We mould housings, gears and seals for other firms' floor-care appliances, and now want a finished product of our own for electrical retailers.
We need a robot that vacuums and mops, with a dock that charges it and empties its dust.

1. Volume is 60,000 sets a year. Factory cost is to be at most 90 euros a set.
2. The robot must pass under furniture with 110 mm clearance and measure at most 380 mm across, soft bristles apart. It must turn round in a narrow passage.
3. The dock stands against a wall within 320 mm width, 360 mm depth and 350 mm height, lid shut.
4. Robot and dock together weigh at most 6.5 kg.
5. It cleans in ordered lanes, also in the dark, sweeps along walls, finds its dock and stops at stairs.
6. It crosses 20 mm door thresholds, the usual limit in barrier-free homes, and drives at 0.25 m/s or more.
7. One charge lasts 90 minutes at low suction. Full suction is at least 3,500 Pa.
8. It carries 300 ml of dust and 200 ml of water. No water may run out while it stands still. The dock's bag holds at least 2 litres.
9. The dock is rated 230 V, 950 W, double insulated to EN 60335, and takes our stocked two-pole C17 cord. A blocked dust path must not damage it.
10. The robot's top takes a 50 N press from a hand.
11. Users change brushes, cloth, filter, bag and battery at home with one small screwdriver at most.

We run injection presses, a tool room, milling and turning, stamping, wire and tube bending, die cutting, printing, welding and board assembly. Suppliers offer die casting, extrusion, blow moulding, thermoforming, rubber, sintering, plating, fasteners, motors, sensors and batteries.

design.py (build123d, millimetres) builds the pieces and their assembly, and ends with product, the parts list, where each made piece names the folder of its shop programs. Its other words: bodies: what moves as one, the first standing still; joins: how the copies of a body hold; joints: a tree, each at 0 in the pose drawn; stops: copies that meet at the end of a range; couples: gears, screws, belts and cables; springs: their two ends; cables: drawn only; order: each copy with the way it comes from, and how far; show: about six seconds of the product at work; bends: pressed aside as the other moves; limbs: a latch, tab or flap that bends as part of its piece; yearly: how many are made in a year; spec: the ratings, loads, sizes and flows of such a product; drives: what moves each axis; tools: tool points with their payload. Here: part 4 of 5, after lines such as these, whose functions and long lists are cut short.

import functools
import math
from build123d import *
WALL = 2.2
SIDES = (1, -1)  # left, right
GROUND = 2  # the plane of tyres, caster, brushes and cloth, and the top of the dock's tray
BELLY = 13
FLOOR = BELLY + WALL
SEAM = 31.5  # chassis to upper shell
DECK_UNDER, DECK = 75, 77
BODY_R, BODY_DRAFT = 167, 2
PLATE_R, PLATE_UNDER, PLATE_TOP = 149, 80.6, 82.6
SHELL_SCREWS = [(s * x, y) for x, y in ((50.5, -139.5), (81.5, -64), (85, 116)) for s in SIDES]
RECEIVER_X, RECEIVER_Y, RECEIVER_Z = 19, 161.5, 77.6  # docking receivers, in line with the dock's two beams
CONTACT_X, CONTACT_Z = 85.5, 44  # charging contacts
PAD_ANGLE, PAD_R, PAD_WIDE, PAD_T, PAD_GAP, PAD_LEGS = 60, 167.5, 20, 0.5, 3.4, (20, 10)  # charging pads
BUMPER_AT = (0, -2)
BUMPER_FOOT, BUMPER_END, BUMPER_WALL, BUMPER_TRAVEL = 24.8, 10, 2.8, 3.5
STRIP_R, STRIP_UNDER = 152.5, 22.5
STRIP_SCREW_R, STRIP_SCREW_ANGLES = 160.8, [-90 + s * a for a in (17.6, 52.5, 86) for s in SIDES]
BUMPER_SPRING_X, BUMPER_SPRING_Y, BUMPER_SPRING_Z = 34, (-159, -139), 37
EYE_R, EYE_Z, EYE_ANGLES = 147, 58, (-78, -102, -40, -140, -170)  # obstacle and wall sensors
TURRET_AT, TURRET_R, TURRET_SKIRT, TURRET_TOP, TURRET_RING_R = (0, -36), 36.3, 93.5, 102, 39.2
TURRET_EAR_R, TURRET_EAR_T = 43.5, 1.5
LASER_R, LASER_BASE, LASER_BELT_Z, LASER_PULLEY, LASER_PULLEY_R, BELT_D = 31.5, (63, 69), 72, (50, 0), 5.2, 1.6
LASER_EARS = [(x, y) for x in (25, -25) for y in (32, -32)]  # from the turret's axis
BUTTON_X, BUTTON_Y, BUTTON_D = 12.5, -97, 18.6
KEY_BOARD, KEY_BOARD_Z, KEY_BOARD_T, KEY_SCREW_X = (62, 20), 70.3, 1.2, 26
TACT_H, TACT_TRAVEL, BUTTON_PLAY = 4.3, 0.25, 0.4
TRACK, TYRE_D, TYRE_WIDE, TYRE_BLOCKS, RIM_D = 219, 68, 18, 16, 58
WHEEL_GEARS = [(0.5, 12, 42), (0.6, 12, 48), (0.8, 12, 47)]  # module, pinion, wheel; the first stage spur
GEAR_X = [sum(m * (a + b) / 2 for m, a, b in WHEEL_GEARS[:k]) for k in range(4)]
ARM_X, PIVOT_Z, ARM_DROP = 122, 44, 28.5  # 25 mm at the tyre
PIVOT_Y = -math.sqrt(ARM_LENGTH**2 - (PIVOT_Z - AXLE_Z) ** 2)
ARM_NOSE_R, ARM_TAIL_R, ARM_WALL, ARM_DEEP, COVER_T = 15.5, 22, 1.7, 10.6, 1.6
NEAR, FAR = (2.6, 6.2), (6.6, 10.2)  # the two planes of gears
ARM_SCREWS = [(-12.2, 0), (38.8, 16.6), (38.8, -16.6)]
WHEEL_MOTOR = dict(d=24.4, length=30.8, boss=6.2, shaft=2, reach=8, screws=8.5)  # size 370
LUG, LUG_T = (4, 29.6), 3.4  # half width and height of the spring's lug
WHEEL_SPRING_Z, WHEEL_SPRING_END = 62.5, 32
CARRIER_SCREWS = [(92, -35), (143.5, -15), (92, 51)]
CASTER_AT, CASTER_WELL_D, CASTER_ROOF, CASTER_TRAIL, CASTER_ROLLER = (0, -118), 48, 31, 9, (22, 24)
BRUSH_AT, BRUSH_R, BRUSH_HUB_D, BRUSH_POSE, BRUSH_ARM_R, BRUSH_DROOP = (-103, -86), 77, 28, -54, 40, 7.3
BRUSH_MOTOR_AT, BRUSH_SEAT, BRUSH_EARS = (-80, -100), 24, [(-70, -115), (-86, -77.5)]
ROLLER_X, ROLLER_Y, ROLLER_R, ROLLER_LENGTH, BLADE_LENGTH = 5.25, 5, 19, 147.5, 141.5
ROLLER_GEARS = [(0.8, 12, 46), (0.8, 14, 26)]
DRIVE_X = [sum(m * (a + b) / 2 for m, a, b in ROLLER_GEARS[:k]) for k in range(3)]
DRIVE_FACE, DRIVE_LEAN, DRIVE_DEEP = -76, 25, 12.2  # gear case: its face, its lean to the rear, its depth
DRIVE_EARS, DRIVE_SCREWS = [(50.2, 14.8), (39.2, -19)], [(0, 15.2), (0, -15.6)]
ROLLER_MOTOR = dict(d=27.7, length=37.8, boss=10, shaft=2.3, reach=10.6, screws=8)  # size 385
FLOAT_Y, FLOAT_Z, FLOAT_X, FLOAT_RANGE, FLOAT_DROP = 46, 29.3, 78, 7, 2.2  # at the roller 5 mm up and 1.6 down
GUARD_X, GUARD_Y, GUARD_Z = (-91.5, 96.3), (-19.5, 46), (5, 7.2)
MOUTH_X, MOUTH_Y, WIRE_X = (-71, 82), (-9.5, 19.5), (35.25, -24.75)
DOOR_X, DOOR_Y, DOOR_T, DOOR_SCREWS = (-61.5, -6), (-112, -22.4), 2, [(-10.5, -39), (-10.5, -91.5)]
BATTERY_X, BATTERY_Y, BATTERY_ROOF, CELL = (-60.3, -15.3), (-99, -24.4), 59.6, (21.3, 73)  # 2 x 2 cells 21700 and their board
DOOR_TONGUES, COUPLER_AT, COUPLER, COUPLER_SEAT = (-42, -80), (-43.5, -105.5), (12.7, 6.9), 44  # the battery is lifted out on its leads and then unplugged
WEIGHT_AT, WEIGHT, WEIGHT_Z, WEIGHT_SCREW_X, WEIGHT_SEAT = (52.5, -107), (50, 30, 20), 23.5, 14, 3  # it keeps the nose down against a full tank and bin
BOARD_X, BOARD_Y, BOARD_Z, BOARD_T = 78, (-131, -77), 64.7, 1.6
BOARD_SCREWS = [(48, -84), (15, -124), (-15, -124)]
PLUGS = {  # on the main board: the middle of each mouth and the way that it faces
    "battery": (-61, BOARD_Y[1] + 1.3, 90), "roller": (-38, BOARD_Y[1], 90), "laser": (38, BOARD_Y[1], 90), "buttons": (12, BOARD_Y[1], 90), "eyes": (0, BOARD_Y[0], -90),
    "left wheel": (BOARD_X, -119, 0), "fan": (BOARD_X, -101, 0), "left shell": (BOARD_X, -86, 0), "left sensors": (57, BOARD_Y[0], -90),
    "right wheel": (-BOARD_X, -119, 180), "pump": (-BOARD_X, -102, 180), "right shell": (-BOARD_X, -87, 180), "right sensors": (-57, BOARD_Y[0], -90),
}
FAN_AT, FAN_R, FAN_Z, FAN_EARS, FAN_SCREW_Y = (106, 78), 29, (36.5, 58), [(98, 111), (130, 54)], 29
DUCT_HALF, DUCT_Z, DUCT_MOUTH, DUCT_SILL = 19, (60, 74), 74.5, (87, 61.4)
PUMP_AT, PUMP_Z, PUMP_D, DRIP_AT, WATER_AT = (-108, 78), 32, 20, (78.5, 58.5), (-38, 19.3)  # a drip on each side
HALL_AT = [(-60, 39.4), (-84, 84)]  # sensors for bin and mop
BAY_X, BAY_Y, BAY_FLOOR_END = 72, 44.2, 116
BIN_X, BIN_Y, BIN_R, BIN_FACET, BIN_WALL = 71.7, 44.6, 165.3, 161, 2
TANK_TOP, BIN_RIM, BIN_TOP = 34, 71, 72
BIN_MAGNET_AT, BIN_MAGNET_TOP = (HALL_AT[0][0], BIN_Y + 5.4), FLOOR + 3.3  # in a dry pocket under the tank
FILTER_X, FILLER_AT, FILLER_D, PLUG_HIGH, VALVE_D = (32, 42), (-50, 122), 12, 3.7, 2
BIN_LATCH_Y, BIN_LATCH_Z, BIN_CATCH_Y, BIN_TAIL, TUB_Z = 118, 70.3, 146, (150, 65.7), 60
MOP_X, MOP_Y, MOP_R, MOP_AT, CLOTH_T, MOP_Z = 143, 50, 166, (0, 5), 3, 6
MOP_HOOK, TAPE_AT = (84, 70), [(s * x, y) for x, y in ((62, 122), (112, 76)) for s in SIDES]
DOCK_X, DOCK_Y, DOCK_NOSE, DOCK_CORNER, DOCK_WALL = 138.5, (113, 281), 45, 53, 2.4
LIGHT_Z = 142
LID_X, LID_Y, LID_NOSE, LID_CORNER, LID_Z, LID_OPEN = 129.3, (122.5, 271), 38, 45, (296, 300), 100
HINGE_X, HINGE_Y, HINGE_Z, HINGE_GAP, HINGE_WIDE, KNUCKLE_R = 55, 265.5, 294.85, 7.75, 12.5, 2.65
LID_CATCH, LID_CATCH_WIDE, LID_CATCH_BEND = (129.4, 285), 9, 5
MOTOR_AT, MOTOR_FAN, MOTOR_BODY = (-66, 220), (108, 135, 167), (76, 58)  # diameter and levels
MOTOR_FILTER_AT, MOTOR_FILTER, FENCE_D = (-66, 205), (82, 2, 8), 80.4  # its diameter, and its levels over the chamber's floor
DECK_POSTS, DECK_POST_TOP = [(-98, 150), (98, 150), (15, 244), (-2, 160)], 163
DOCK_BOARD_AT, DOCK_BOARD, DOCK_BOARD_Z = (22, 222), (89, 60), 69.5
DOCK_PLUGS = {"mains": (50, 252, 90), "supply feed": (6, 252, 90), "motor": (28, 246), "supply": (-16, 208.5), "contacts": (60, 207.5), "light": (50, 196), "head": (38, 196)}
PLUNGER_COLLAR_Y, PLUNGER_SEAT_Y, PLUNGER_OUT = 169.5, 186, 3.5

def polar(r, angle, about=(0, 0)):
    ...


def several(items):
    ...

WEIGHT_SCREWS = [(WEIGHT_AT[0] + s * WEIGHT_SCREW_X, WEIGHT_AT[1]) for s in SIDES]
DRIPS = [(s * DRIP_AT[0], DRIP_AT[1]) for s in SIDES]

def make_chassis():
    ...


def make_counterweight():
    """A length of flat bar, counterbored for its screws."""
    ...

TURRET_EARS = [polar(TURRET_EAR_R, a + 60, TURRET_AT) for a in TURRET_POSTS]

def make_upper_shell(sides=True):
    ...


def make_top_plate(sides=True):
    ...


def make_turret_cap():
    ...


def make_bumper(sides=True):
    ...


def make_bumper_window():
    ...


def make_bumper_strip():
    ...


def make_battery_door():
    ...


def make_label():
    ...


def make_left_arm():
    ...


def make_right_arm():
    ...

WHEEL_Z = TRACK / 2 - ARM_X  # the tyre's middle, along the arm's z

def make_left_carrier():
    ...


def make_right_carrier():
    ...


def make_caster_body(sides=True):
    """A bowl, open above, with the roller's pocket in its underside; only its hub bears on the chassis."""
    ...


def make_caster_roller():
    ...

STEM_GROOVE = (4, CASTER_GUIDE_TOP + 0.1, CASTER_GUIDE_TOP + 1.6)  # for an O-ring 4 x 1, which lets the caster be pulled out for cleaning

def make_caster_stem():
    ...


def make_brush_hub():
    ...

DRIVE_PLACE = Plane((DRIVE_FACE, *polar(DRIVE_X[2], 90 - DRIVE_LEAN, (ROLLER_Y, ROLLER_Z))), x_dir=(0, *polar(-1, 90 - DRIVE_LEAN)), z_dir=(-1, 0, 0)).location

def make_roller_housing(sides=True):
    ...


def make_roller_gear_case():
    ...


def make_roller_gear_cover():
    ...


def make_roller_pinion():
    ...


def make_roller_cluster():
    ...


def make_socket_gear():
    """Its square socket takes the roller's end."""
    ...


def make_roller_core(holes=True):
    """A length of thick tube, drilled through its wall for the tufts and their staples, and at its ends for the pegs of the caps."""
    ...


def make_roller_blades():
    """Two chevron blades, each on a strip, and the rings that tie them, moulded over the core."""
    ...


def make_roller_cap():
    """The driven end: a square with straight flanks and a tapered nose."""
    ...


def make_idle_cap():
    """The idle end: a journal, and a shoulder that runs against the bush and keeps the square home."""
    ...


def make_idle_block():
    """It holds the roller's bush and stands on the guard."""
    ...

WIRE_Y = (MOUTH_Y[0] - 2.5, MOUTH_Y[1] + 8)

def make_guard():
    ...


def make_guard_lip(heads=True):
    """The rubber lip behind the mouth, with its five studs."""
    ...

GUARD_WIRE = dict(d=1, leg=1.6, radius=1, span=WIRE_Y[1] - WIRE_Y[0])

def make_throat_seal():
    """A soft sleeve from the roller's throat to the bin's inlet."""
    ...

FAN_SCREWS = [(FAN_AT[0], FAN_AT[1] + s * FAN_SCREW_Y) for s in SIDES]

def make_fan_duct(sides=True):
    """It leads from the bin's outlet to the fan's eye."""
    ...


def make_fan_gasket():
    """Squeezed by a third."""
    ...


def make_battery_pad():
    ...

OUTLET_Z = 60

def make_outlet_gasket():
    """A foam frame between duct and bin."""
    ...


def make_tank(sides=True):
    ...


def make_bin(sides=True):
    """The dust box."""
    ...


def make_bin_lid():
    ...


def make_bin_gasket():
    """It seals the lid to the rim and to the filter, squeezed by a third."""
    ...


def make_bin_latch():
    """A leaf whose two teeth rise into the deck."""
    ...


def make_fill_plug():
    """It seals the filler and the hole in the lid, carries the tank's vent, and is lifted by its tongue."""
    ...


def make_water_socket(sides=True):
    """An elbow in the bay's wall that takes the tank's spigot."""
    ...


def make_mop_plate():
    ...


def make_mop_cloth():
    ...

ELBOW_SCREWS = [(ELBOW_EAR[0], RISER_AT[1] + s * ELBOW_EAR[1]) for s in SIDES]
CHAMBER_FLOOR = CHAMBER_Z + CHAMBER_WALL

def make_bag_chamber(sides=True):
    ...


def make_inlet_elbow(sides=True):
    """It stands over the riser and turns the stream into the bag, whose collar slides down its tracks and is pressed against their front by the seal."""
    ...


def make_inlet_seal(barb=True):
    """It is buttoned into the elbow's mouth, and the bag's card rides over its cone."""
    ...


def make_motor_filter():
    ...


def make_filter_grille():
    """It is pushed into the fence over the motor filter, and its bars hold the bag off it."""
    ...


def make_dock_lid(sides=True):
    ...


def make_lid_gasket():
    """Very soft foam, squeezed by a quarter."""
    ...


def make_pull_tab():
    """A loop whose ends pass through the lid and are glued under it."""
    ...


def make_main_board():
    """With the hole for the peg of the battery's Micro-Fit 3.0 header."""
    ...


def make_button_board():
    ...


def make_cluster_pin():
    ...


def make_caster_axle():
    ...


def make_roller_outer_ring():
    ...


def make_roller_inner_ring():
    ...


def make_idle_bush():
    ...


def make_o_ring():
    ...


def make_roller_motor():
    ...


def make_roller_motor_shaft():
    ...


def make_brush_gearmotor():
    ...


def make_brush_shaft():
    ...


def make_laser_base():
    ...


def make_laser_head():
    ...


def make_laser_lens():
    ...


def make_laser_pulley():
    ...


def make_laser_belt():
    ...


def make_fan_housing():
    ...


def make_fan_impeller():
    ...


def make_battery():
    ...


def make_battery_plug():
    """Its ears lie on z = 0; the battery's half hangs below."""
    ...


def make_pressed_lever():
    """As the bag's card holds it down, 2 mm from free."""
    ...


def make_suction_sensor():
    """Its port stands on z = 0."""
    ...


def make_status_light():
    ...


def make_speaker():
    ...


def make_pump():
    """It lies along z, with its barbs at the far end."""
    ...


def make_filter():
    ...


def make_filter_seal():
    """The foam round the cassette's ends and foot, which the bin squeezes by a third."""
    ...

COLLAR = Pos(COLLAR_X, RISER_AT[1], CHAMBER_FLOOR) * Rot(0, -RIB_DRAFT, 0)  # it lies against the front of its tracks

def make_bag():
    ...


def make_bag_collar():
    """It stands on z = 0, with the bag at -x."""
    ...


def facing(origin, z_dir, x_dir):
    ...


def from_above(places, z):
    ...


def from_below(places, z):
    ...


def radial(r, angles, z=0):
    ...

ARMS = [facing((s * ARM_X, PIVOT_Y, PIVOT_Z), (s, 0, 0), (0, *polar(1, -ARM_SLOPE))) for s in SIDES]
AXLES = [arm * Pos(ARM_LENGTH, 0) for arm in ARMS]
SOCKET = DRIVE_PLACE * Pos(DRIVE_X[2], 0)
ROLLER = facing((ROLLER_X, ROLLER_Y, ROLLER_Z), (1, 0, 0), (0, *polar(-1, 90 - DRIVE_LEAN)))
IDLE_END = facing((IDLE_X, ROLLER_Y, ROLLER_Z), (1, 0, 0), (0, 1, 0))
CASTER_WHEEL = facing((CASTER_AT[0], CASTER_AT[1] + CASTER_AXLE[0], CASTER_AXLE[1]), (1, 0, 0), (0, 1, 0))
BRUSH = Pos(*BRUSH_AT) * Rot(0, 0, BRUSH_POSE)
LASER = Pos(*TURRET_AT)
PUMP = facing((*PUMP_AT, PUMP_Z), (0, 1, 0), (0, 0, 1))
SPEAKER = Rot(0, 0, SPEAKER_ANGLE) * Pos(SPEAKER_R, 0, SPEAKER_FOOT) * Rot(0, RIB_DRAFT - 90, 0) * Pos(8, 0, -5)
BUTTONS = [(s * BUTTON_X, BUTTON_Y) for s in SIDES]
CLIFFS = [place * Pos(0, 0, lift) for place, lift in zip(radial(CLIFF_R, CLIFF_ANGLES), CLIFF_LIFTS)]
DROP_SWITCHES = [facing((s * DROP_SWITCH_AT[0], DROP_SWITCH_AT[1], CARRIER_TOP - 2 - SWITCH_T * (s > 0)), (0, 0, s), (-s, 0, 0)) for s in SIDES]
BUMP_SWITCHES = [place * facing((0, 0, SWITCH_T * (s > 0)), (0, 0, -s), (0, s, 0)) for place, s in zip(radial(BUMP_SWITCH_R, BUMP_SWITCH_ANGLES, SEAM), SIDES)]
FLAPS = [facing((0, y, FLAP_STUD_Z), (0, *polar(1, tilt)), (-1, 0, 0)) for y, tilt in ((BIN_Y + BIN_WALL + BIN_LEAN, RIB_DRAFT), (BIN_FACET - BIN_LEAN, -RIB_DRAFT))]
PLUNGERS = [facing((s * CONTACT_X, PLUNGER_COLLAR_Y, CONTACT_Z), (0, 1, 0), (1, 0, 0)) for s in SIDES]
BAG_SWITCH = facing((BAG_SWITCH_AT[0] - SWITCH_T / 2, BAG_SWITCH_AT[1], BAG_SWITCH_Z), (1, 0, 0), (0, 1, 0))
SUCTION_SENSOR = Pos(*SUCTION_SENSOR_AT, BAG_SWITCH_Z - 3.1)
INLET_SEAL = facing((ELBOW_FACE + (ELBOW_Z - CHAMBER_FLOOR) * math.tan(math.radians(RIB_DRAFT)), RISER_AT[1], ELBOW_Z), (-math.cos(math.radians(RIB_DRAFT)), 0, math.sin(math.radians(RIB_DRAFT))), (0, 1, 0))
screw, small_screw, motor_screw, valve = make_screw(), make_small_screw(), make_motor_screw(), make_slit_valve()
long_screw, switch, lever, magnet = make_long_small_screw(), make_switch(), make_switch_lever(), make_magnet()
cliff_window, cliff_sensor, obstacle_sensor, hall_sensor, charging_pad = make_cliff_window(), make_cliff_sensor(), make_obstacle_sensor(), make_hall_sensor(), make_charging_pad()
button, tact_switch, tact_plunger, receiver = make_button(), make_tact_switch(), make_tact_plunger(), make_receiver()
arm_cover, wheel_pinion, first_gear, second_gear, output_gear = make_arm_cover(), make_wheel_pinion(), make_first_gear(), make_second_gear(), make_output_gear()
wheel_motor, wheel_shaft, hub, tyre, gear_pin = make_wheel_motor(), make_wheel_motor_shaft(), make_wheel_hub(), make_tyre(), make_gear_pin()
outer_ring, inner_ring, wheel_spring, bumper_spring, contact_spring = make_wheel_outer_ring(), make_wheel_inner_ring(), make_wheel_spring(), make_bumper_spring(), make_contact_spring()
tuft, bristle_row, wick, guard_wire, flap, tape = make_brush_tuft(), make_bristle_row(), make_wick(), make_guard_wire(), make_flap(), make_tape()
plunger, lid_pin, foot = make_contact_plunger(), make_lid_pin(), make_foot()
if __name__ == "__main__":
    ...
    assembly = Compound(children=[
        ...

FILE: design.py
        facing((0, DOCK_Y[0] + DOCK_WALL + 0.3, LIGHT_Z), (0, -1, 0), (1, 0, 0)) * make_status_light(),  # Status light-1
        make_bag_chamber(),  # Bag chamber-1
        *[place * screw for place in from_below(DECK_POSTS, DECK_POST_TOP - WALL)],  # Deck screw
        make_inlet_elbow(),  # Inlet elbow-1
        *[place * screw for place in from_above(ELBOW_SCREWS, CHAMBER_FLOOR + WALL)],  # Elbow screw
        INLET_SEAL * make_inlet_seal(),  # Inlet seal-1
        Pos(*MOTOR_FILTER_AT, CHAMBER_FLOOR) * make_motor_filter(),  # Motor filter-1
        Pos(*MOTOR_FILTER_AT, CHAMBER_FLOOR) * make_filter_grille(),  # Filter grille-1
        BAG_SWITCH * switch,  # Bag switch-1
        BAG_SWITCH * make_pressed_lever(),  # Bag switch lever-1
        SUCTION_SENSOR * make_suction_sensor(),  # Suction sensor-1
        make_bag(),  # Dust bag-1
        COLLAR * make_bag_collar(),  # Bag collar-1
        make_dock_lid(),  # Lid-1
        make_lid_gasket(),  # Lid gasket-1
        make_pull_tab(),  # Pull tab-1
        *[facing((s * (HINGE_X + 0.3 - HINGE_WIDE), HINGE_Y, HINGE_Z), (s, 0, 0), (0, 1, 0)) * lid_pin for s in SIDES],  # Lid pin

        make_chassis(),  # Chassis-1
        *[place * cliff_window for place in CLIFFS],  # Cliff window
        *[place * cliff_sensor for place in CLIFFS],  # Cliff sensor
        *[place * hall_sensor for place in from_above(HALL_AT, FLOOR)],  # Hall sensor
        *[place * switch for place in BUMP_SWITCHES],  # Bump switch
        *[place * lever for place in BUMP_SWITCHES],  # Bump switch lever
        SPEAKER * make_speaker(),  # Speaker-1
        PUMP * make_pump(),  # Pump-1
        facing((WATER_AT[0], BAY_Y, WATER_AT[1]), (0, -1, 0), (1, 0, 0)) * make_water_socket(),  # Water socket-1
        Pos(sum(BATTERY_X) / 2, sum(BATTERY_Y) / 2, BELLY + DOOR_T) * make_battery(),  # Battery-1
        Pos(sum(BATTERY_X) / 2, sum(BATTERY_Y) / 2, BELLY + DOOR_T + 2 * CELL[0] + 0.6) * make_battery_pad(),  # Battery pad-1
        Pos(*COUPLER_AT, COUPLER_SEAT) * make_battery_plug(),  # Battery plug-1
        make_battery_door(),  # Battery door-1
        *[place * small_screw for place in from_below(DOOR_SCREWS, BELLY + 0.9)],  # Door screw
        make_label(),  # Label-1
        Pos(*WEIGHT_AT, WEIGHT_Z) * make_counterweight(),  # Counterweight-1
        *[place * screw for place in from_above(WEIGHT_SCREWS, WEIGHT_Z + WEIGHT_SEAT)],  # Counterweight screw
        Pos(0, 0, BOARD_Z) * make_main_board(),  # Main board-1
        *[place * small_screw for place in from_above(BOARD_SCREWS, BOARD_Z + BOARD_T)],  # Main board screw
        make_fan_housing(),  # Fan-1
        Pos(*FAN_AT) * make_fan_impeller(),  # Fan impeller-1
        *[place * screw for place in from_above(FAN_EARS, FAN_Z[0] + WALL)],  # Fan screw
        make_fan_gasket(),  # Fan gasket-1
        make_fan_duct(),  # Fan duct-1
        *[place * screw for place in from_above(FAN_SCREWS, DUCT_Z[0] + COVER_T)],  # Fan duct screw
        facing((DUCT_MOUTH - 4, FAN_AT[1], OUTLET_Z + 5.6), (1, 0, 0), (0, 1, 0)) * make_outlet_gasket(),  # Outlet gasket-1

        Pos(*CASTER_AT) * make_caster_body(),  # Caster body-1
        Pos(*CASTER_AT) * make_caster_stem(),  # Caster stem-1
        Pos(*CASTER_AT, sum(STEM_GROOVE[1:]) / 2) * make_o_ring(),  # Caster O-ring-1
        CASTER_WHEEL * make_caster_roller(),  # Caster roller-1
        CASTER_WHEEL * Pos(0, 0, -17.5) * make_caster_axle(),  # Caster axle-1
        make_brush_gearmotor(),  # Brush gear motor-1
        *[place * screw for place in from_above(BRUSH_EARS, BRUSH_SEAT + 2)],  # Brush motor screw
        BRUSH * make_brush_shaft(),  # Brush shaft-1
        BRUSH * make_brush_hub(),  # Brush hub-1
        *[BRUSH * Rot(0, 0, a) * tuft for a in (0, 120, 240)],  # Brush tuft
        BRUSH * Pos(0, 0, 7) * Rot(180, 0, 0) * small_screw,  # Brush screw-1

        ARMS[0] * make_left_arm(),  # Left arm-1
        ARMS[1] * make_right_arm(),  # Right arm-1
        *[arm * arm_cover for arm in ARMS],  # Arm cover
        *[arm * place * small_screw for arm in ARMS for place in from_above(ARM_SCREWS, ARM_DEEP + COVER_T)],  # Arm screw
        *[arm * wheel_motor for arm in ARMS],  # Wheel motor
        *[arm * wheel_shaft for arm in ARMS],  # Wheel motor shaft
        *[arm * Pos(0, s * WHEEL_MOTOR["screws"], WALL) * motor_screw for arm in ARMS for s in SIDES],  # Wheel motor screw
        *[arm * wheel_pinion for arm in ARMS],  # Wheel pinion
        *[arm * Pos(x, 0, 0.2) * gear_pin for arm in ARMS for x in GEAR_X[1:3]],  # Gear pin
        *[arm * Pos(GEAR_X[1], 0) * first_gear for arm in ARMS],  # First gear
        *[arm * Pos(GEAR_X[2], 0) * second_gear for arm in ARMS],  # Second gear
        *[axle * output_gear for axle in AXLES],  # Output gear
        *[axle * Pos(0, 0, -4) * outer_ring for axle in AXLES],  # Wheel bearing outer ring
        *[axle * Pos(0, 0, -4) * inner_ring for axle in AXLES],  # Wheel bearing inner ring
        *[axle * hub for axle in AXLES],  # Wheel hub
        *[axle * tyre for axle in AXLES],  # Tyre
        *[axle * Pos(0, 0, WHEEL_Z - 3.7) * Rot(180, 0, 0) * screw for axle in AXLES],  # Wheel screw
        make_left_carrier(),  # Left carrier-1
        make_right_carrier(),  # Right carrier-1
        *[Pos(s * x, y, SEAM + WALL) * screw for s in SIDES for x, y in CARRIER_SCREWS],  # Carrier screw
        *[facing((s * (ARM_X + LUG_T / 2), PIVOT_Y + LUG[0], WHEEL_SPRING_Z), (0, 1, 0), (1, 0, 0)) * wheel_spring for s in SIDES],  # Wheel spring
        *[place * switch for place in DROP_SWITCHES],  # Drop switch
        *[place * lever for place in DROP_SWITCHES],  # Drop switch lever

        make_roller_housing(),  # Roller housing-1
        make_throat_seal(),  # Throat seal-1
        DRIVE_PLACE * make_roller_gear_case(),  # Roller gear case-1
        DRIVE_PLACE * make_roller_gear_cover(),  # Roller gear cover-1
        *[DRIVE_PLACE * place * small_screw for place in from_above(DRIVE_SCREWS, DRIVE_DEEP + COVER_T)],  # Gear cover screw
        *[DRIVE_PLACE * place * long_screw for place in from_above(DRIVE_EARS, DRIVE_DEEP + COVER_T)],  # Gear case screw
        DRIVE_PLACE * make_roller_motor(),  # Roller motor-1
        DRIVE_PLACE * make_roller_motor_shaft(),  # Roller motor shaft-1
        *[DRIVE_PLACE * Pos(0, s * ROLLER_MOTOR["screws"], WALL) * motor_screw for s in SIDES],  # Roller motor screw
        DRIVE_PLACE * make_roller_pinion(),  # Roller pinion-1
        DRIVE_PLACE * Pos(DRIVE_X[1], 0, -0.2) * make_cluster_pin(),  # Cluster pin-1
        DRIVE_PLACE * Pos(DRIVE_X[1], 0) * make_roller_cluster(),  # Roller cluster-1
        SOCKET * make_socket_gear(),  # Socket gear-1
        SOCKET * Pos(0, 0, -3.2) * make_roller_outer_ring(),  # Roller bearing outer ring-1
        SOCKET * Pos(0, 0, -3.2) * make_roller_inner_ring(),  # Roller bearing inner ring-1
        ROLLER * make_roller_core(),  # Roller core-1
        ROLLER * make_roller_blades(),  # Roller blades-1
        *[ROLLER * Rot(0, 0, a) * bristle_row for a in (0, 180)],  # Bristle row
        ROLLER * Rot(0, 180, 0) * Pos(0, 0, ROLLER_LENGTH / 2) * make_roller_cap(),  # Roller cap-1
        ROLLER * Pos(0, 0, ROLLER_LENGTH / 2) * make_idle_cap(),  # Idle cap-1
        IDLE_END * make_idle_block(),  # Idle block-1
        IDLE_END * make_idle_bush(),  # Idle bush-1
        make_guard(),  # Guard-1
        make_guard_lip(),  # Guard lip-1
        *[Pos(x, WIRE_Y[0], GUARD_Z[0] - GUARD_WIRE["d"] / 2) * guard_wire for x in WIRE_X],  # Guard wire

        make_upper_shell(),  # Upper shell-1
        *[place * screw for place in from_below(SHELL_SCREWS, SEAM - WALL)],  # Shell screw
        *[place * charging_pad for place in radial(PAD_R, (PAD_ANGLE, 180 - PAD_ANGLE), SEAM)],  # Charging pad
        *[facing((s * RECEIVER_X, RECEIVER_Y, RECEIVER_Z), (0, 1, 0), (1, 0, 0)) * receiver for s in SIDES],  # Docking receiver
        *[place * obstacle_sensor for place in radial(EYE_R, EYE_ANGLES, EYE_Z)],  # Obstacle sensor
        LASER * make_laser_base(),  # Laser base-1
        LASER * make_laser_head(),  # Laser head-1
        LASER * make_laser_lens(),  # Laser lens-1
        LASER * Pos(*LASER_PULLEY) * make_laser_pulley(),  # Laser pulley-1
        LASER * make_laser_belt(),  # Laser belt-1
        *[LASER * place * screw for place in from_below(LASER_EARS, LASER_BASE[1] - WALL)],  # Laser screw
        make_turret_cap(),  # Turret cap-1
        *[place * small_screw for place in from_above(TURRET_EARS, DECK + TURRET_EAR_T)],  # Turret screw
        Pos(0, BUTTON_Y, KEY_BOARD_Z) * Rot(0, 0, 180) * make_button_board(),  # Button board-1
        *[place * small_screw for place in from_below([(s * KEY_SCREW_X, BUTTON_Y) for s in SIDES], KEY_BOARD_Z)],  # Button board screw
        *[place * tact_switch for place in from_above(BUTTONS, KEY_BOARD_Z + KEY_BOARD_T)],  # Tact switch
        *[place * tact_plunger for place in from_above(BUTTONS, KEY_BOARD_Z + KEY_BOARD_T)],  # Tact switch plunger
        *[Pos(*at) * button for at in BUTTONS],  # Button
        make_top_plate(),  # Top plate-1
        make_bumper(),  # Bumper-1
        make_bumper_window(),  # Bumper window-1
        make_bumper_strip(),  # Bumper strip-1
        *[place * small_screw for place in from_below([polar(STRIP_SCREW_R, a, BUMPER_AT) for a in STRIP_SCREW_ANGLES], STRIP_UNDER + 1)],  # Strip screw
        *[facing((s * BUMPER_SPRING_X, BUMPER_SPRING_Y[0], BUMPER_SPRING_Z), (0, 1, 0), (1, 0, 0)) * bumper_spring for s in SIDES],  # Bumper spring

        make_tank(),  # Tank-1
        make_bin(),  # Bin-1
        *[place * flap for place in FLAPS],  # Flap
        make_filter(),  # Filter-1
        make_filter_seal(),  # Filter seal-1
        make_bin_lid(),  # Bin lid-1
        make_bin_gasket(),  # Bin gasket-1
        make_bin_latch(),  # Bin latch-1
        Pos(0, BIN_LATCH_Y, BIN_LATCH_Z + 1.6) * small_screw,  # Latch screw-1
        Pos(*FILLER_AT, BIN_RIM) * make_fill_plug(),  # Fill plug-1
        facing((WATER_AT[0], BIN_Y - 5, WATER_AT[1]), (0, 1, 0), (1, 0, 0)) * valve,  # Slit valve-1
        Pos(*FILLER_AT, BIN_RIM + 2) * valve,  # Slit valve-2
        Pos(*BIN_MAGNET_AT, BIN_MAGNET_TOP - 3) * magnet,  # Magnet-1
        Pos(*HALL_AT[1], MOP_Z + 2) * magnet,  # Magnet-2
        make_mop_plate(),  # Mop plate-1
        *[Pos(*at) * tape for at in TAPE_AT],  # Hook tape
        *[place * wick for place in from_above(DRIPS, GROUND + CLOTH_T)],  # Wick
        make_mop_cloth(),  # Mop cloth-1
    ])


WHITE, BLACK, GREY, SMOKE = "#eceaea plastic", "black plastic", "grey plastic", "#141416 plastic"
HANDS = (("left", 1, 1), ("right", -1, 2))  # name, side, number of its copies
X, Y, Z = [1, 0, 0], [0, 1, 0], [0, 0, 1]
BACK_X, BACK_Y, BACK_Z = [-1, 0, 0], [0, -1, 0], [0, 0, -1]


def made(material, **finishes):
    return {name.replace("_", " "): {"folder": name.lower(), "material": material, "finish": finish} for name, finish in finishes.items()}


def standard(size, *names):
    return {name: {"bought": size} for name in names}

def unit(bought, **parts):
    """A bought unit: for each of its parts the material, finish and grams."""
    return {name.replace("_", " "): {"bought": bought, "material": material, "finish": finish, "grams": grams} for name, (material, finish, grams) in parts.items()}


def copies(name, count, batch=1):
    return [f"{name}-{(batch - 1) * count + k + 1}" for k in range(count)]


def ones(*names, n=1):
    return [f"{name}-{n}" for name in names]


def spot(place, x=0, y=0, z=0):
    return [round(v, 3) for v in (place * Pos(x, y, z)).position]


def tapped(d, pitch, places, z0, z1):
    return [{"male": False, "d": d, "pitch": pitch, "from": [x, y, z0], "to": [x, y, z1]} for x, y in places]


def hinge(name, on, at, axis, **more):
    return {"name": name, "type": "hinge", "on": on, "moves": name, "at": list(at), "axis": axis, **more}


def slide(name, on, at, axis, travel, **more):
    return {"name": name, "type": "slide", "on": on, "moves": name, "at": list(at), "axis": axis, "range": list(travel), **more}


def put(what, way=None, travel=0, **more):
    return {"put": [name if name[0] == "@" or name[-1].isdigit() else name + "-1" for name in several(what)], **({"from": way, "travel": travel} if way else {}), **more}


def group(name, first, *steps):
    return {"group": name, "steps": [put(first), *steps]}


pieces = {
    **made("ABS", Upper_shell=WHITE, Top_plate=WHITE, Bumper_strip=WHITE, Upper_housing=WHITE, Lid=WHITE, Chassis=BLACK, Left_carrier=BLACK, Right_carrier=BLACK, Left_arm=BLACK, Right_arm=BLACK,
           Roller_housing=BLACK, Roller_gear_case=BLACK, Roller_gear_cover=BLACK, Roller_core=BLACK, Guard=BLACK, Fan_duct=BLACK, Mop_plate=BLACK, Bin_lid=BLACK, Filter_grille=GREY,
           Inlet_elbow=BLACK, Bag_chamber=BLACK, Tank="clear", Bin="clear", Duct_cover="clear"),
    **made("ABS V0", Battery_door=BLACK, Lower_housing=WHITE, Dock_deck=WHITE, Dock_tray=WHITE, Floor_duct=BLACK, Motor_can=BLACK),
    **made("PC-ABS", Bumper=WHITE, Turret_cap=WHITE),
    **made("PC", Button=WHITE, Bumper_window=SMOKE, Dock_window=SMOKE, Cliff_window="clear"),
    **made("acetal (POM)", Wheel_pinion=WHITE, Second_gear=WHITE, Roller_pinion=WHITE, Socket_gear=WHITE, Idle_cap=GREY, Idle_block=GREY, Caster_body=BLACK, Arm_cover=BLACK, Bin_latch=GREY),
    **made("PA6", First_gear=WHITE, Output_gear=WHITE, Roller_cluster=WHITE, Roller_cap=GREY, Wheel_hub=BLACK, Caster_roller=BLACK, Brush_hub=BLACK),
    **made("TPU", Tyre="black rubber"),
    **made("TPE", Roller_blades="dark grey rubber", Guard_lip="black rubber", Throat_seal="black rubber", Port_seal="black rubber", Inlet_seal="black rubber", Flap="grey rubber", Fill_plug="grey rubber", Water_socket="grey rubber"),
    **made("foam", Battery_pad="black foam", Fan_gasket="black foam", Outlet_gasket="black foam", Bin_gasket="black foam", Lid_gasket="black foam", Motor_ring="black foam", Intake_ring="black foam", Motor_filter="grey foam", Exhaust_filter="grey foam"),
    **made("fabric", Mop_cloth="#6c95b8 fabric"),
    **made("felt", Wick="white felt"),
    **made("mild steel S235", Counterweight="zinc steel"),
    **made("leather", Pull_tab="#b9936f leather"),
    **made("PET", Label=BLACK),
    **made("PVC", Riser=GREY),
    **made("FR4", Main_board="green", Button_board="green", Dock_board="green"),
    **made("spring steel", Wheel_spring="steel", Bumper_spring="steel", Contact_spring="steel"),
    **made("stainless steel 304", Guard_wire="stainless steel"),
    **made("cold-heading steel C10C", Caster_stem="zinc steel"),
    **made("brass C260", Contact_plunger="nickel"),
    **made("phosphor bronze", Charging_pad="nickel"),
    **standard("TAPPING 2.9x9.5", "Supply screw", "Dock board screw", "Floor duct screw", "Tray screw", "Deck screw", "Elbow screw", "Fan screw", "Fan duct screw", "Brush motor screw", "Wheel screw", "Carrier screw", "Shell screw", "Laser screw",
               "Duct cover screw", "Motor can screw", "Counterweight screw"),
    **standard("TAPPING 2.2x6.5", "Main board screw", "Door screw", "Brush screw", "Arm screw", "Gear cover screw", "Turret screw", "Button board screw", "Strip screw", "Latch screw"),
    **standard("TAPPING 2.2x9.5", "Gear case screw"),
    **standard("ISO7045 M2.5x5", "Wheel motor screw", "Roller motor screw"),  # with a locking patch
    **standard("ISO2338 2x12", "Gear pin"),
    **standard("ISO2338 3x14", "Cluster pin"),
    **standard("BEARING 688", "Wheel bearing outer ring", "Wheel bearing inner ring"),
    **unit("thin-section ball bearing 6702-2RS, 15 x 21 x 4", Roller_bearing_outer_ring=("steel", "steel", 1.9), Roller_bearing_inner_ring=("steel", "steel", 1.6)),
    **standard("ORING 4x1", "Caster O-ring"),
    **standard("MAGNET 6x3", "Magnet"),
    **standard("FOOT 10x3", "Foot"),
    **unit("hinge pin 2 x 25, one end knurled to 2.2", Lid_pin=("steel", "nickel", 0.6)),
    **unit("axle pin 3 x 35, one end knurled to 3.2", Caster_axle=("steel", "nickel", 1.9)),
    **unit("silicone cross-slit valve 2 mm, opens at 1.5 kPa", Slit_valve=("silicone", "white rubber", 0.01)),
    **unit("Micro-Fit 3.0 panel plug with its mate, 3 poles, 8 A", Battery_plug=("PA6", BLACK, 2)),
    **unit("sintered bronze bush 6 x 10 x 5", Idle_bush=("sintered bronze", "bronze", 1.7)),
    **unit("brushed DC motor 370 with Hall encoder and knurled shaft, 12 V 5 W, 5600 rpm", Wheel_motor=("steel", "zinc steel", 55), Wheel_motor_shaft=("steel", "steel", 0.35)),
    **unit("small brushed DC motor 385 with knurled shaft, 12 V 12 W, 9500 rpm", Roller_motor=("steel", "zinc steel", 75), Roller_motor_shaft=("steel", "steel", 0.6)),
    **unit("side brush gear motor 12 V 2 W, 40:1, 200 rpm", Brush_gear_motor=("ABS", BLACK, 42), Brush_shaft=("acetal (POM)", WHITE, 2)),
    **unit("laser distance scanner 5 V 2 W, 5.5 turns a second, with its motor and belt", Laser_base=("ABS", BLACK, 85), Laser_head=("ABS", WHITE, 70), Laser_lens=("PC", SMOKE, 1), Laser_pulley=("acetal (POM)", BLACK, 1), Laser_belt=("rubber", "black rubber", 1)),
    **unit("brushless suction fan motor 14.4 V 43 W, 4000 Pa, 32000 rpm, with its driver", Fan=("ABS", BLACK, 110), Fan_impeller=("PA6-GF30", BLACK, 12)),
    **unit("vacuum cleaner motor 230 V 950 W, double insulated, with thermal cut-out", Dock_motor=("steel", "zinc steel", 560), Dock_rotor=("aluminium", "aluminium", 290)),
    **unit("twin-channel peristaltic water pump 5 V 1 W", Pump=("ABS", WHITE, 24)),
    **unit("lithium-ion battery pack 14.4 V 4 Ah, four 21700 cells, with protection board and thermistor", Battery=("PVC", "blue plastic", 300)),
    **unit("open-frame power supply 230 V to 20 V 24 W, fused, its current limited to 1.2 A", Power_supply=("FR4", "green", 65)),
    **unit("snap-in mains inlet IEC C18, 250 V 10 A, two poles", Mains_inlet=("PA6", BLACK, 9)),
    **unit("subminiature lever microswitch 30 V 0.1 A", Bump_switch=("PBT-GF30", BLACK, 0.6), Bump_switch_lever=("stainless steel 304", "stainless steel", 0.1), Drop_switch=("PBT-GF30", BLACK, 0.6), Drop_switch_lever=("stainless steel 304", "stainless steel", 0.1),
           Bag_switch=("PBT-GF30", BLACK, 0.6), Bag_switch_lever=("stainless steel 304", "stainless steel", 0.1)),
    **unit("air pressure sensor module 5 V, 0 to -40 kPa", Suction_sensor=("PBT-GF30", BLACK, 1.2)),
    **unit("tact switch 6 x 6 x 4.3, 24 V 50 mA", Tact_switch=("PA6", BLACK, 0.2), Tact_switch_plunger=("PA6", BLACK, 0.05)),
    **unit("infrared cliff sensor module 3.3 V", Cliff_sensor=("ABS", BLACK, 1.5)),
    **unit("infrared distance sensor module 3.3 V", Obstacle_sensor=("ABS", BLACK, 1.5)),
    **unit("infrared receiver module 38 kHz, 3.3 V, 45 degrees to each side", Docking_receiver=("PC", SMOKE, 0.3)),
    **unit("Hall switch module 3.3 V", Hall_sensor=("FR4", "green", 0.3)),
    **unit("white light-emitting diode 3 mm, 3 V 5 mA", Status_light=("PC", WHITE, 0.2)),
    **unit("speaker 28 mm, 8 ohm 1 W", Speaker=("steel", BLACK, 6)),
    **unit("pleated E11 filter cassette 108 x 33 x 10 in a foam-edged frame", Filter=("PP", WHITE, 12), Filter_seal=("foam", "black foam", 0.2)),
    **unit("dust bag 2.4 l with card collar", Dust_bag=("fabric", "white fabric", 18), Bag_collar=("card", "white card", 12)),
    **unit("self-adhesive hook tape 50 x 16", Hook_tape=("fabric", "black fabric", 0.4)),
    **unit("nylon bristle tuft, 0.2 mm filament", Brush_tuft=("felt", "black felt", 0.3)),
    **unit("row of nylon bristle tufts, 0.15 mm filament", Bristle_row=("felt", "dark grey felt", 1.5)),
}
for name in ("Bump switch lever", "Drop switch lever", "Bag switch lever", "Charging pad", "Bin latch"):
    pieces[name]["flexible"] = True
pieces["Wheel motor"]["threads"] = tapped(2.5, 0.45, [(0, s * WHEEL_MOTOR["screws"]) for s in SIDES], 0, -4)
pieces["Roller motor"]["threads"] = tapped(2.5, 0.45, [(0, s * ROLLER_MOTOR["screws"]) for s in SIDES], 0, -4)

bodies = {
    "dock": ["Dock tray-1"],
    "robot": ones("Chassis", "Speaker", "Pump", "Water socket", "Battery", "Battery pad", "Battery plug", "Battery door", "Label", "Counterweight", "Main board", "Fan", "Fan gasket", "Fan duct", "Outlet gasket", "Brush gear motor", "Left carrier", "Right carrier",
                  "Upper shell", "Laser base", "Laser belt", "Turret cap", "Button board", "Top plate", "Mop plate", "Mop cloth") + ["Magnet-2"]
    + [copy for count, names in {
        2: ("Hall sensor", "Bump switch", "Bump switch lever", "Drop switch", "Drop switch lever", "Door screw", "Fan screw", "Fan duct screw", "Brush motor screw", "Wheel spring", "Bumper spring", "Charging pad",
            "Docking receiver", "Button board screw", "Tact switch", "Counterweight screw", "Wick"),
        3: ("Cliff window", "Cliff sensor", "Turret screw", "Main board screw"), 4: ("Laser screw", "Hook tape"), 5: ("Obstacle sensor",), 6: ("Carrier screw", "Shell screw")}.items() for name in names for copy in copies(name, count)],
    "bumper": ones("Bumper", "Bumper window", "Bumper strip") + copies("Strip screw", 6),
    "caster": ones("Caster body", "Caster stem", "Caster O-ring", "Caster axle"),
    "caster roller": ones("Caster roller"),
    "side brush": ones("Brush shaft", "Brush hub", "Brush screw") + copies("Brush tuft", 3),
    "float": ones("Roller housing", "Throat seal", "Roller gear case", "Roller gear cover", "Roller motor", "Cluster pin", "Roller bearing outer ring", "Idle block", "Idle bush", "Guard", "Guard lip")
    + [copy for name in ("Gear cover screw", "Gear case screw", "Roller motor screw", "Guard wire") for copy in copies(name, 2)],
    "roller rotor": ones("Roller motor shaft", "Roller pinion"),
    "roller cluster": ones("Roller cluster"),
    "roller": ones("Socket gear", "Roller bearing inner ring", "Roller core", "Roller blades", "Roller cap", "Idle cap") + copies("Bristle row", 2),
    "laser": ones("Laser head", "Laser lens"),
    "laser pulley": ones("Laser pulley"),
    "fan": ones("Fan impeller"),
    "bin": ones("Tank", "Bin", "Filter", "Filter seal", "Bin lid", "Bin gasket", "Bin latch", "Latch screw", "Fill plug", "Magnet") + copies("Flap", 2) + copies("Slit valve", 2),
    "lid": ones("Lid", "Lid gasket", "Pull tab") + copies("Lid pin", 2),
    "bag": ones("Dust bag", "Bag collar"),
    "dock fan": ones("Dock rotor"),
}
joints = [
    # The robot rolls freely on its two wheels and over the tray's chocks. Parked, its caster stands before the tray, so that it leans 1 degree forward, which seal and pads allow for.
    {"name": "travel", "type": "turn-slide", "on": "dock", "moves": "robot", "at": [0, 0, GROUND], "axis": BACK_Y, "about": Z, "range": {"slide": [0, 400], "turn": [-180, 180]}, "comes_out": True, "after": {"travel.slide": 320}},
    slide("bumper", "robot", (0, -BODY_R, EYE_Z), Y, (0, BUMPER_TRAVEL)),  # a knock from the side also moves it BUMPER_SWAY across
    hinge("caster", "robot", (*CASTER_AT, CASTER_ROOF), Z),
    hinge("caster roller", "caster", spot(CASTER_WHEEL), X),
    hinge("side brush", "robot", (*BRUSH_AT, BELLY), Z),
    hinge("float", "robot", (0, FLOAT_Y, FLOAT_Z), BACK_X, range=[-FLOAT_DROP, FLOAT_RANGE], holds_by="load", after={"travel.slide": 320}),  # it rides on the floor, which its bristles and lip sweep
    hinge("roller", "float", spot(ROLLER), X),
    hinge("roller cluster", "float", spot(DRIVE_PLACE, DRIVE_X[1], 0, 7), X),
    hinge("roller rotor", "float", spot(DRIVE_PLACE), X),
    hinge("laser", "robot", (*TURRET_AT, LASER_BELT_Z), Z),
    hinge("laser pulley", "robot", spot(LASER, *LASER_PULLEY, LASER_BELT_Z), Z),
    hinge("fan", "robot", (*FAN_AT, FAN_Z[0]), Z),
    slide("bin", "robot", (0, 100, FLOOR), Y, (0, 130), comes_out=True, after={"travel.slide": 320, "bin latch": 5}),
    hinge("lid", "dock", (0, HINGE_Y, HINGE_Z), BACK_X, range=[0, LID_OPEN], holds_by="hand", after={"lid catch": LID_CATCH_BEND}),  # open, it leans past centre on its stop
    slide("bag", "dock", spot(COLLAR), [round(v, 4) for v in COLLAR.z_axis.direction], (0, 125), comes_out=True, holds_by="hand", after={"lid catch": LID_CATCH_BEND, "lid": LID_OPEN}),
    hinge("dock fan", "dock", (*MOTOR_AT, MOTOR_FAN[1]), Z),
]
stops = [
    {"joint": "bumper", "at": 0, "between": ones("Bumper strip", "Chassis")},
    {"joint": "bumper", "at": BUMPER_TRAVEL, "between": ones("Bumper strip", "Chassis")},
    {"joint": "float", "at": -FLOAT_DROP, "between": ones("Roller housing", "Chassis")},
    {"joint": "float", "at": FLOAT_RANGE, "between": ones("Roller housing", "Upper shell")},
    {"joint": "bin", "at": 0, "between": ones("Tank", "Chassis")},
    {"joint": "bag", "at": 0, "between": ones("Bag collar", "Bag chamber")},
    {"joint": "lid", "at": LID_OPEN, "between": ones("Lid", "Bag chamber")},
]
couples = [
    {"follows": "roller cluster", "drive": "roller", "ratio": -ROLLER_GEARS[1][2] / ROLLER_GEARS[1][1], "between": ones("Roller cluster", "Socket gear")},
    {"follows": "roller rotor", "drive": "roller cluster", "ratio": -ROLLER_GEARS[0][2] / ROLLER_GEARS[0][1], "between": ones("Roller pinion", "Roller cluster")},
    {"follows": "laser pulley", "drive": "laser", "between": ones("Laser pulley", "Laser head"), "belt": "Laser belt-1"},
]
drives = [
    {"joint": "roller", "by": ones("Roller motor", "Roller motor shaft"), "rated": 0.06, "peak": 0.18, "speed": 7800},  # the peak is set by the bridge's limit of 3 A
    {"joint": "side brush", "by": ones("Brush gear motor", "Brush shaft"), "rated": 0.03, "peak": 0.12, "speed": 1200},
    {"joint": "laser", "by": ones("Laser base", "Laser pulley"), "rated": 0.003, "peak": 0.01, "speed": 1980},
    {"joint": "fan", "by": ones("Fan", "Fan impeller"), "rated": 0.01, "peak": 0.02, "speed": 192000},
    {"joint": "dock fan", "by": ones("Dock motor", "Dock rotor"), "rated": 0.2, "peak": 0.5, "speed": 180000},
]
joins = [
    *[[foot, "Dock tray-1", "glue"] for foot in copies("Foot", 4)],
    [*ones("Motor ring", "Dock deck"), "glue"], [*ones("Intake ring", "Dock motor"), "glue"], [*ones("Battery pad", "Battery"), "glue"],
    [*ones("Riser", "Floor duct"), "glue"], [*ones("Dock window", "Lower housing"), "glue"], [*ones("Port seal", "Lower housing"), "press"], [*ones("Mains inlet", "Lower housing"), "snap"],
    [*ones("Exhaust filter", "Motor can"), "glue"], [*ones("Status light", "Upper housing"), "glue"], [*ones("Motor filter", "Bag chamber"), "press"], [*ones("Lid gasket", "Lid"), "glue"], [*ones("Pull tab", "Lid"), "glue"],
    [*ones("Filter grille", "Bag chamber"), "press"], [*ones("Inlet seal", "Inlet elbow"), "snap"], [*ones("Bag switch", "Bag chamber"), "glue"], [*ones("Suction sensor", "Bag chamber"), "glue"],
    [*ones("Roller cap", "Roller core"), "press"], [*ones("Idle cap", "Roller core"), "press"], *[[wick, "Mop plate-1", "press"] for wick in copies("Wick", 2)],
    *[[f"Cliff {inner}-{k}", outer, "glue"] for k in (1, 2, 3) for inner, outer in (("window", "Chassis-1"), ("sensor", f"Cliff window-{k}"))],
    *[[sensor, "Upper shell-1", "glue"] for sensor in copies("Obstacle sensor", 5) + copies("Docking receiver", 2)],  # hot melt
    [*ones("Battery plug", "Chassis"), "snap"], [*ones("Fan gasket", "Fan"), "glue"], [*ones("Bin gasket", "Bin lid"), "glue"],
    ["Slit valve-1", "Tank-1", "press"], ["Slit valve-2", "Fill plug-1", "press"],  # the first keeps the water in while the tank is out, the second lets air in as the pump draws
    [*ones("Speaker", "Upper shell"), "glue"], [*ones("Pump", "Chassis"), "glue"], [*ones("Water socket", "Chassis"), "snap"], [*ones("Label", "Chassis"), "glue"], [*ones("Outlet gasket", "Fan duct"), "glue"],
    [*ones("Caster stem", "Caster body"), "press"], [*ones("Caster axle", "Caster body"), "press"], [*ones("Caster O-ring", "Caster stem"), "snap"],
    *[[tuft, "Brush hub-1", "glue"] for tuft in copies("Brush tuft", 3)],
    [*ones("Throat seal", "Roller housing"), "press"], [*ones("Roller pinion", "Roller motor shaft"), "press"], [*ones("Cluster pin", "Roller gear case"), "press"],
    [*ones("Roller bearing outer ring", "Roller gear case"), "press"], [*ones("Roller bearing inner ring", "Socket gear"), "press"], [*ones("Roller blades", "Roller core"), "overmould"],
    [*ones("Idle bush", "Idle block"), "press"], [*ones("Guard", "Roller housing"), "snap"], [*ones("Guard lip", "Guard"), "snap"],
    [*ones("Top plate", "Upper shell"), "snap"], [*ones("Bumper window", "Bumper"), "weld"],
    [*ones("Bin", "Tank"), "weld"], [*ones("Bin lid", "Bin"), "snap"], [*ones("Fill plug", "Bin"), "press"], ["Magnet-1", "Tank-1", "glue"], ["Magnet-2", "Mop plate-1", "glue"],
    [*ones("Mop plate", "Chassis"), "snap"], *[[tape, to, how] for tape in copies("Hook tape", 4) for to, how in (("Mop plate-1", "glue"), ("Mop cloth-1", "sew"))],  # the cloth only clings to the tape and peels off
]
springs, wheel_steps = [], []
for hand, s, n in HANDS:
    arm, wheel, second, first, rotor = (f"{hand} {part}" for part in ("arm", "wheel", "second gear", "first gear", "rotor"))
    case, carrier, outboard, inboard = f"{hand.title()} arm-1", f"{hand.title()} carrier-1", [s, 0, 0], [-s, 0, 0]
    own = lambda *names: ones(*names, n=n)
    bodies |= {
        arm: [case, *own("Arm cover", "Wheel motor", "Wheel bearing outer ring"), *copies("Arm screw", 3, n), *copies("Wheel motor screw", 2, n), *copies("Gear pin", 2, n)],
        wheel: own("Output gear", "Wheel bearing inner ring", "Wheel hub", "Tyre", "Wheel screw"),
        second: own("Second gear"), first: own("First gear"), rotor: own("Wheel motor shaft", "Wheel pinion"),
        f"{hand} button": own("Button", "Tact switch plunger"), f"{hand} contact": own("Contact plunger"),
    }
    joints += [
        hinge(arm, "robot", spot(ARMS[n - 1]), BACK_X, range=[0, ARM_DROP], lifted=True, after={"travel.slide": 320}),
        *[hinge(name, arm, spot(ARMS[n - 1], x, 0, NEAR[0]), X) for name, x in zip((rotor, first, second, wheel), GEAR_X)],
        slide(f"{hand} button", "robot", (*BUTTONS[n - 1], PLATE_TOP), BACK_Z, (-BUTTON_PLAY, TACT_TRAVEL)),  # the switch's plunger does not follow the button up through its play
        slide(f"{hand} contact", "dock", spot(PLUNGERS[n - 1]), BACK_Y, (0, PLUNGER_OUT), after={"travel.slide": 320}),
    ]
    stops += [
        *[{"joint": arm, "at": at, "between": [case, carrier]} for at in (0, ARM_DROP)],
        {"joint": f"{hand} button", "at": -BUTTON_PLAY, "between": [f"Button-{n}", "Top plate-1"]},
        {"joint": f"{hand} button", "at": TACT_TRAVEL, "between": own("Tact switch plunger", "Tact switch")},
        {"joint": f"{hand} contact", "at": PLUNGER_OUT, "between": [f"Contact plunger-{n}", "Lower housing-1"]},
    ]
    couples += [{"follows": follows, "drive": drive, "ratio": -stage[2] / stage[1], "between": own(*pair)} for follows, drive, stage, pair in (
        (second, wheel, WHEEL_GEARS[2], ("Second gear", "Output gear")), (first, second, WHEEL_GEARS[1], ("First gear", "Second gear")), (rotor, first, WHEEL_GEARS[0], ("Wheel pinion", "First gear")))]
    drives.append({"joint": wheel, "by": own("Wheel motor", "Wheel motor shaft"), "rated": 0.15, "peak": 0.85, "speed": 510})
    springs += [
        {"copy": f"Wheel spring-{n}", "from": [arm, [s * (ARM_X + LUG_T / 2), PIVOT_Y + LUG[0], WHEEL_SPRING_Z]], "to": ["robot", [s * (ARM_X + LUG_T / 2), WHEEL_SPRING_END, WHEEL_SPRING_Z]]},
        {"copy": f"Bumper spring-{n}", **{end: [body, [s * BUMPER_SPRING_X, y, BUMPER_SPRING_Z]] for end, body, y in zip(("from", "to"), ("bumper", "robot"), BUMPER_SPRING_Y)}},
        {"copy": f"Contact spring-{n}", "from": [f"{hand} contact", spot(PLUNGERS[n - 1], z=1.6)], "to": ["dock", [s * CONTACT_X, PLUNGER_SEAT_Y, CONTACT_Z]]},
    ]
    joins += [
        [*own("Wheel pinion", "Wheel motor shaft"), "press"], [f"Wheel bearing outer ring-{n}", case, "press"], [*own("Wheel bearing inner ring", "Output gear"), "press"], [*own("Tyre", "Wheel hub"), "overmould"],
        *[[pin, case, "press"] for pin in copies("Gear pin", 2, n)], [f"Drop switch-{n}", carrier, "press"], [f"Bump switch-{n}", "Chassis-1", "press"], [f"Hall sensor-{n}", "Chassis-1", "glue"],
        [f"Charging pad-{n}", "Upper shell-1", "press"], [f"Tact switch-{n}", "Button board-1", "solder"], [f"Lid pin-{n}", "Lid-1", "press"], [f"Flap-{n}", "Bin-1", "snap"],
        [f"Bristle row-{n}", "Roller core-1", "press"], [f"Guard wire-{n}", "Guard-1", "glue"],  # the tufts are stapled into the core one by one
    ]
    wheel_steps += [
        group(wheel, own("Wheel hub"), put(own("Tyre"), in_place="poured")),
        group(arm, case, put(own("Wheel bearing outer ring", "Wheel bearing inner ring"), outboard, 20), put(own("Wheel motor", "Wheel motor shaft"), inboard, 45), put(copies("Wheel motor screw", 2, n), outboard, 20),
              put(own("Wheel pinion"), outboard, 15), put(copies("Gear pin", 2, n), outboard, 15), put(own("Output gear"), outboard, 30), put(own("First gear"), outboard, 15), put(own("Second gear"), outboard, 15),
              put(own("Arm cover"), outboard, 10), put(copies("Arm screw", 3, n), outboard, 10), put("@" + wheel, inboard, 40), put(own("Wheel screw"), inboard, 35)),
        group(f"{hand} module", carrier, put(own("Drop switch", "Drop switch lever"), BACK_Z, 45), put(own("Wheel spring"), BACK_Z, 40), put("@" + arm, BACK_Z, 50)),
        put(f"@{hand} module", Z, 80), put(copies("Carrier screw", 3, n), Z, 55),
    ]

robot_steps = [
    put(copies("Cliff window", 3), Z, 65), put(copies("Cliff sensor", 3), Z, 65), put(copies("Hall sensor", 2) + ones("Pump", "Water socket", "Battery plug"), Z, 65),
    *[put(ones("Bump switch", "Bump switch lever", n=n), Z, 50) for n in (1, 2)],
    group("caster", "Caster body", put("Caster stem", Z, 10), put("Caster roller", BACK_Z, 25), put("Caster axle", X, 45), put("Caster O-ring", Z, 10)),
    put("@caster", BACK_Z, 45),
    put("Counterweight", Z, 55), put(copies("Counterweight screw", 2), Z, 60),
    put(["Brush gear motor", "Brush shaft"], Z, 70), put(copies("Brush motor screw", 2), Z, 65),
    group("roller", "Roller core", put("Roller blades", in_place="poured"), put(copies("Bristle row", 2), in_place="threaded"), put("Idle cap", X, 15), put("Roller cap", BACK_X, 15)),
    group("idle end", "Idle block", put("Idle bush", BACK_X, 10)),
    group("roller with its idle end", "@roller", put("@idle end", X, 15)),
    group("roller drive", "Roller gear case", put(["Roller bearing outer ring", "Roller bearing inner ring"], BACK_X, 20), put(["Roller motor", "Roller motor shaft"], X, 20), put(copies("Roller motor screw", 2), BACK_X, 20),
          put("Roller pinion", BACK_X, 10), put("Cluster pin", BACK_X, 15), put("Socket gear", BACK_X, 20), put("Roller cluster", BACK_X, 15), put("Roller gear cover", BACK_X, 10), put(copies("Gear cover screw", 2), BACK_X, 10)),
    group("roller module", "Roller housing", put("Throat seal", Y, 30), put("@roller with its idle end", BACK_Z, 40), put("@roller drive", BACK_X, 60), put(copies("Gear case screw", 2), BACK_X, 15)),
    put("@roller module", Z, 80),
    *wheel_steps,
    put(["Fan", "Fan impeller"], Z, 55), put(copies("Fan screw", 2), Z, 50), put("Fan gasket", Z, 20),
    group("fan duct", "Fan duct", put("Outlet gasket", BACK_X, 10)), put("@fan duct", Z, 25), put(copies("Fan duct screw", 2), Z, 25),
    put("Main board", Z, 15), put(copies("Main board screw", 3), Z, 20),
    group("keys", "Button board", *[put(ones("Tact switch", "Tact switch plunger", n=n), Z, 10) for n in (1, 2)]),
    group("top", "Upper shell", put(copies("Obstacle sensor", 5) + ones("Speaker"), BACK_Z, 35), put(copies("Docking receiver", 2), path=[[0, -2.8, 0], [0, 0, -55]]), put(copies("Charging pad", 2), BACK_Z, 25),
          put(["Laser base", "Laser head", "Laser lens", "Laser pulley", "Laser belt"], BACK_Z, 70), put(copies("Laser screw", 4), BACK_Z, 50), put("@keys", BACK_Z, 50), put(copies("Button board screw", 2), BACK_Z, 50),
          put("Turret cap", Z, 30), put(copies("Turret screw", 3), Z, 35), put(copies("Button", 2), Z, 30), put("Top plate", Z, 35)),
    put("@top", Z, 50), put(copies("Shell screw", 6), BACK_Z, 45),
    put(copies("Bumper spring", 2), BACK_Y, 35),
    group("bumper", "Bumper", put("Bumper window", BACK_Y, 170)),
    put("@bumper", BACK_Y, 190), put("Bumper strip", BACK_Z, 35), put(copies("Strip screw", 6), BACK_Z, 35),
    group("battery", "Battery", put("Battery pad", Z, 5)), put("@battery", BACK_Z, 60), put("Label", BACK_Z, 20),
    put("Battery door", turn={"at": [DOOR_X[0], 0, BELLY], "axis": Y, "angle": 15}, path=[[2.6, 0, 0], [0, 0, -20]]), put(copies("Door screw", 2), BACK_Z, 25),
    group("guard", "Guard", put("Guard lip", BACK_Z, 10), put(copies("Guard wire", 2), BACK_Z, 10)), put("@guard", BACK_Z, 25),
    group("side brush", "Brush hub", put(copies("Brush tuft", 3), BACK_Z, 10)), put("@side brush", BACK_Z, 15), put("Brush screw", BACK_Z, 15),
    group("fill plug", "Fill plug", put("Slit valve-2", BACK_Z, 15)),
    group("bin lid", "Bin lid", put("Bin gasket", BACK_Z, 15), put("Bin latch", Z, 15), put("Latch screw", Z, 15)),
    group("bin", "Tank", put("Magnet-1", BACK_Z, 10), put("Bin", Z, 10), put("Flap-1", path=[[0, 5, 0], [0, 0, 40]]), put("Flap-2", Y, 10), put(["Filter", "Filter seal"], Z, 40), put("@bin lid", Z, 15), put("@fill plug", Z, 15), put("Slit valve-1", BACK_Y, 10)),
    put("@bin", Y, 130),
    group("mop", "Mop plate", put("Magnet-2", Z, 20), put(copies("Wick", 2), Z, 20), put(copies("Hook tape", 4), BACK_Z, 5), put("Mop cloth", BACK_Z, 5)), put("@mop", BACK_Z, 25),
]
order = [
    put("Dock tray"), put(copies("Foot", 4), BACK_Z, 5), put("Duct cover", BACK_Z, 40), put(copies("Duct cover screw", 3), BACK_Z, 45), put("Power supply", Z, 115), put(copies("Supply screw", 4), Z, 115),
    put("Floor duct", Z, 90), put(copies("Floor duct screw", 3), Z, 95), put("Dock board", Z, 55), put(copies("Dock board screw", 4), Z, 60), put("Riser", Z, 65),
    group("tower", "Lower housing", put("Dock window", BACK_Y, 110), put("Port seal", BACK_Y, 80), put("Mains inlet", Y, 30),
          put(copies("Contact plunger", 2), path=[[0, 25, 0], [0, 0, 90]]), put(copies("Contact spring", 2), path=[[0, 25, 0], [0, 0, 90]])),
    put("@tower", Z, 225),
    group("lid", "Lid", put("Pull tab", in_place="threaded"), put("Lid gasket", BACK_Z, 10)),
    group("elbow", "Inlet elbow", put("Inlet seal", BACK_X, 15)),
    group("chamber", "Bag chamber", put(["Bag switch", "Bag switch lever"], Z, 135), put("Suction sensor", BACK_Z, 15), put("@elbow", Z, 125), put(copies("Elbow screw", 2), Z, 135), put("Motor filter", Z, 125), put("Filter grille", Z, 125),
          put(["Dust bag", "Bag collar"], Z, 125), put("@lid", Z, 30), put("Lid pin-1", X, 95), put("Lid pin-2", BACK_X, 95)),
    group("can", "Motor can", put("Exhaust filter", Y, 15)),
    group("sleeve", "Upper housing", put("Status light", path=[[0, 10, 0], [0, 0, -20]])),
    group("head", "Dock deck", put("Motor ring", Z, 35), put(["Dock motor", "Dock rotor"], Z, 110), put("Intake ring", Z, 10), put("@sleeve", Z, 45), put("@chamber", Z, 135), put(copies("Deck screw", 4), BACK_Z, 115),
          put("@can", BACK_Z, 80), put(copies("Motor can screw", 3), BACK_Z, 85)),
    put("@head", Z, 170), put(copies("Tray screw", 4), BACK_Z, 130),
    group("robot", "Chassis", *robot_steps), put("@robot", BACK_Y, 320),
]

ROLL = 360 / (math.pi * TYRE_D)  # degrees of a wheel for each millimetre on the floor
PIROUETTE = math.pi * TRACK / 2 * ROLL  # and for half a turn on the spot


def cleaning(seconds, ahead, turn, time):
    """The robot at a place, with its brushes, laser and fan running since it left the dock."""
    wheels = {f"{hand} wheel": round(ahead * ROLL + s * turn / 180 * PIROUETTE) for hand, s, _ in HANDS}
    return {"move": {"travel.slide": ahead, "travel.turn": turn, **wheels, "side brush": 400 * time, "roller": 720 * time, "laser": 540 * time, "fan": 900 * time}, "seconds": seconds, "steady": True}


def cable(d, finish, body, *points, end=None):
    """It runs smoothly through its points; one within 3 mm of an end only aims that end. end names the body that holds the last point, if that is another."""
    points = [Vector(point) for point in points]
    chords = [(b - a).normalized() for a, b in zip(points, points[1:])]
    way = [(point, (before + after).normalized()) for point, before, after in zip(points, chords[:1] + chords, chords + chords[-1:])]
    way = way[:1] + [(point, aim) for point, aim in way[1:-1] if min((point - points[k]).length for k in (0, -1)) > 3.1] + way[-1:]
    holders = [body] * (len(way) - 1) + [end or body]
    return {"d": d, "finish": finish, "through": [[holder, [round(v, 2) for v in point], [round(v, 3) for v in aim]] for holder, (point, aim) in zip(holders, way)]}


def pair(d, body, points, tails, end=None, colours=("red", "black"), apart=X):
    """Two wires side by side, each with its own last points."""
    return [cable(d, f"{colour} plastic", body, *[tuple(Vector(p) + Vector(apart) * (s * 0.6 * d)) for p in points], *tail, end=end) for s, colour, tail in zip(SIDES, colours, tails)]


def lead(plug, along=0, plugs=PLUGS, z=BOARD_Z + BOARD_T + 2.4):
    """The first two points of a cable that leaves a plug, so far to the left of its middle."""
    x, y, way = plugs[plug]
    return [(*polar(out, way, polar(along, way + 90, (x, y))), z) for out in (0, 3)]


def mirrored(s, *points):
    return [(s * x, y, z) for x, y, z in points]


def eye(k, across):
    """Two points that lead into the side of an obstacle sensor."""
    return [spot(radial(EYE_R, EYE_ANGLES, EYE_Z)[k], -2, math.copysign(out, across)) for out in (10, 7)]


def rise(plug, across=0, high=6):
    """The first two points of a cable that leaves an upright plug of the dock's board."""
    x, y = DOCK_PLUGS[plug]
    return [(x + across, y, DOCK_BOARD_Z + BOARD_T + high + up) for up in (0, 3)]
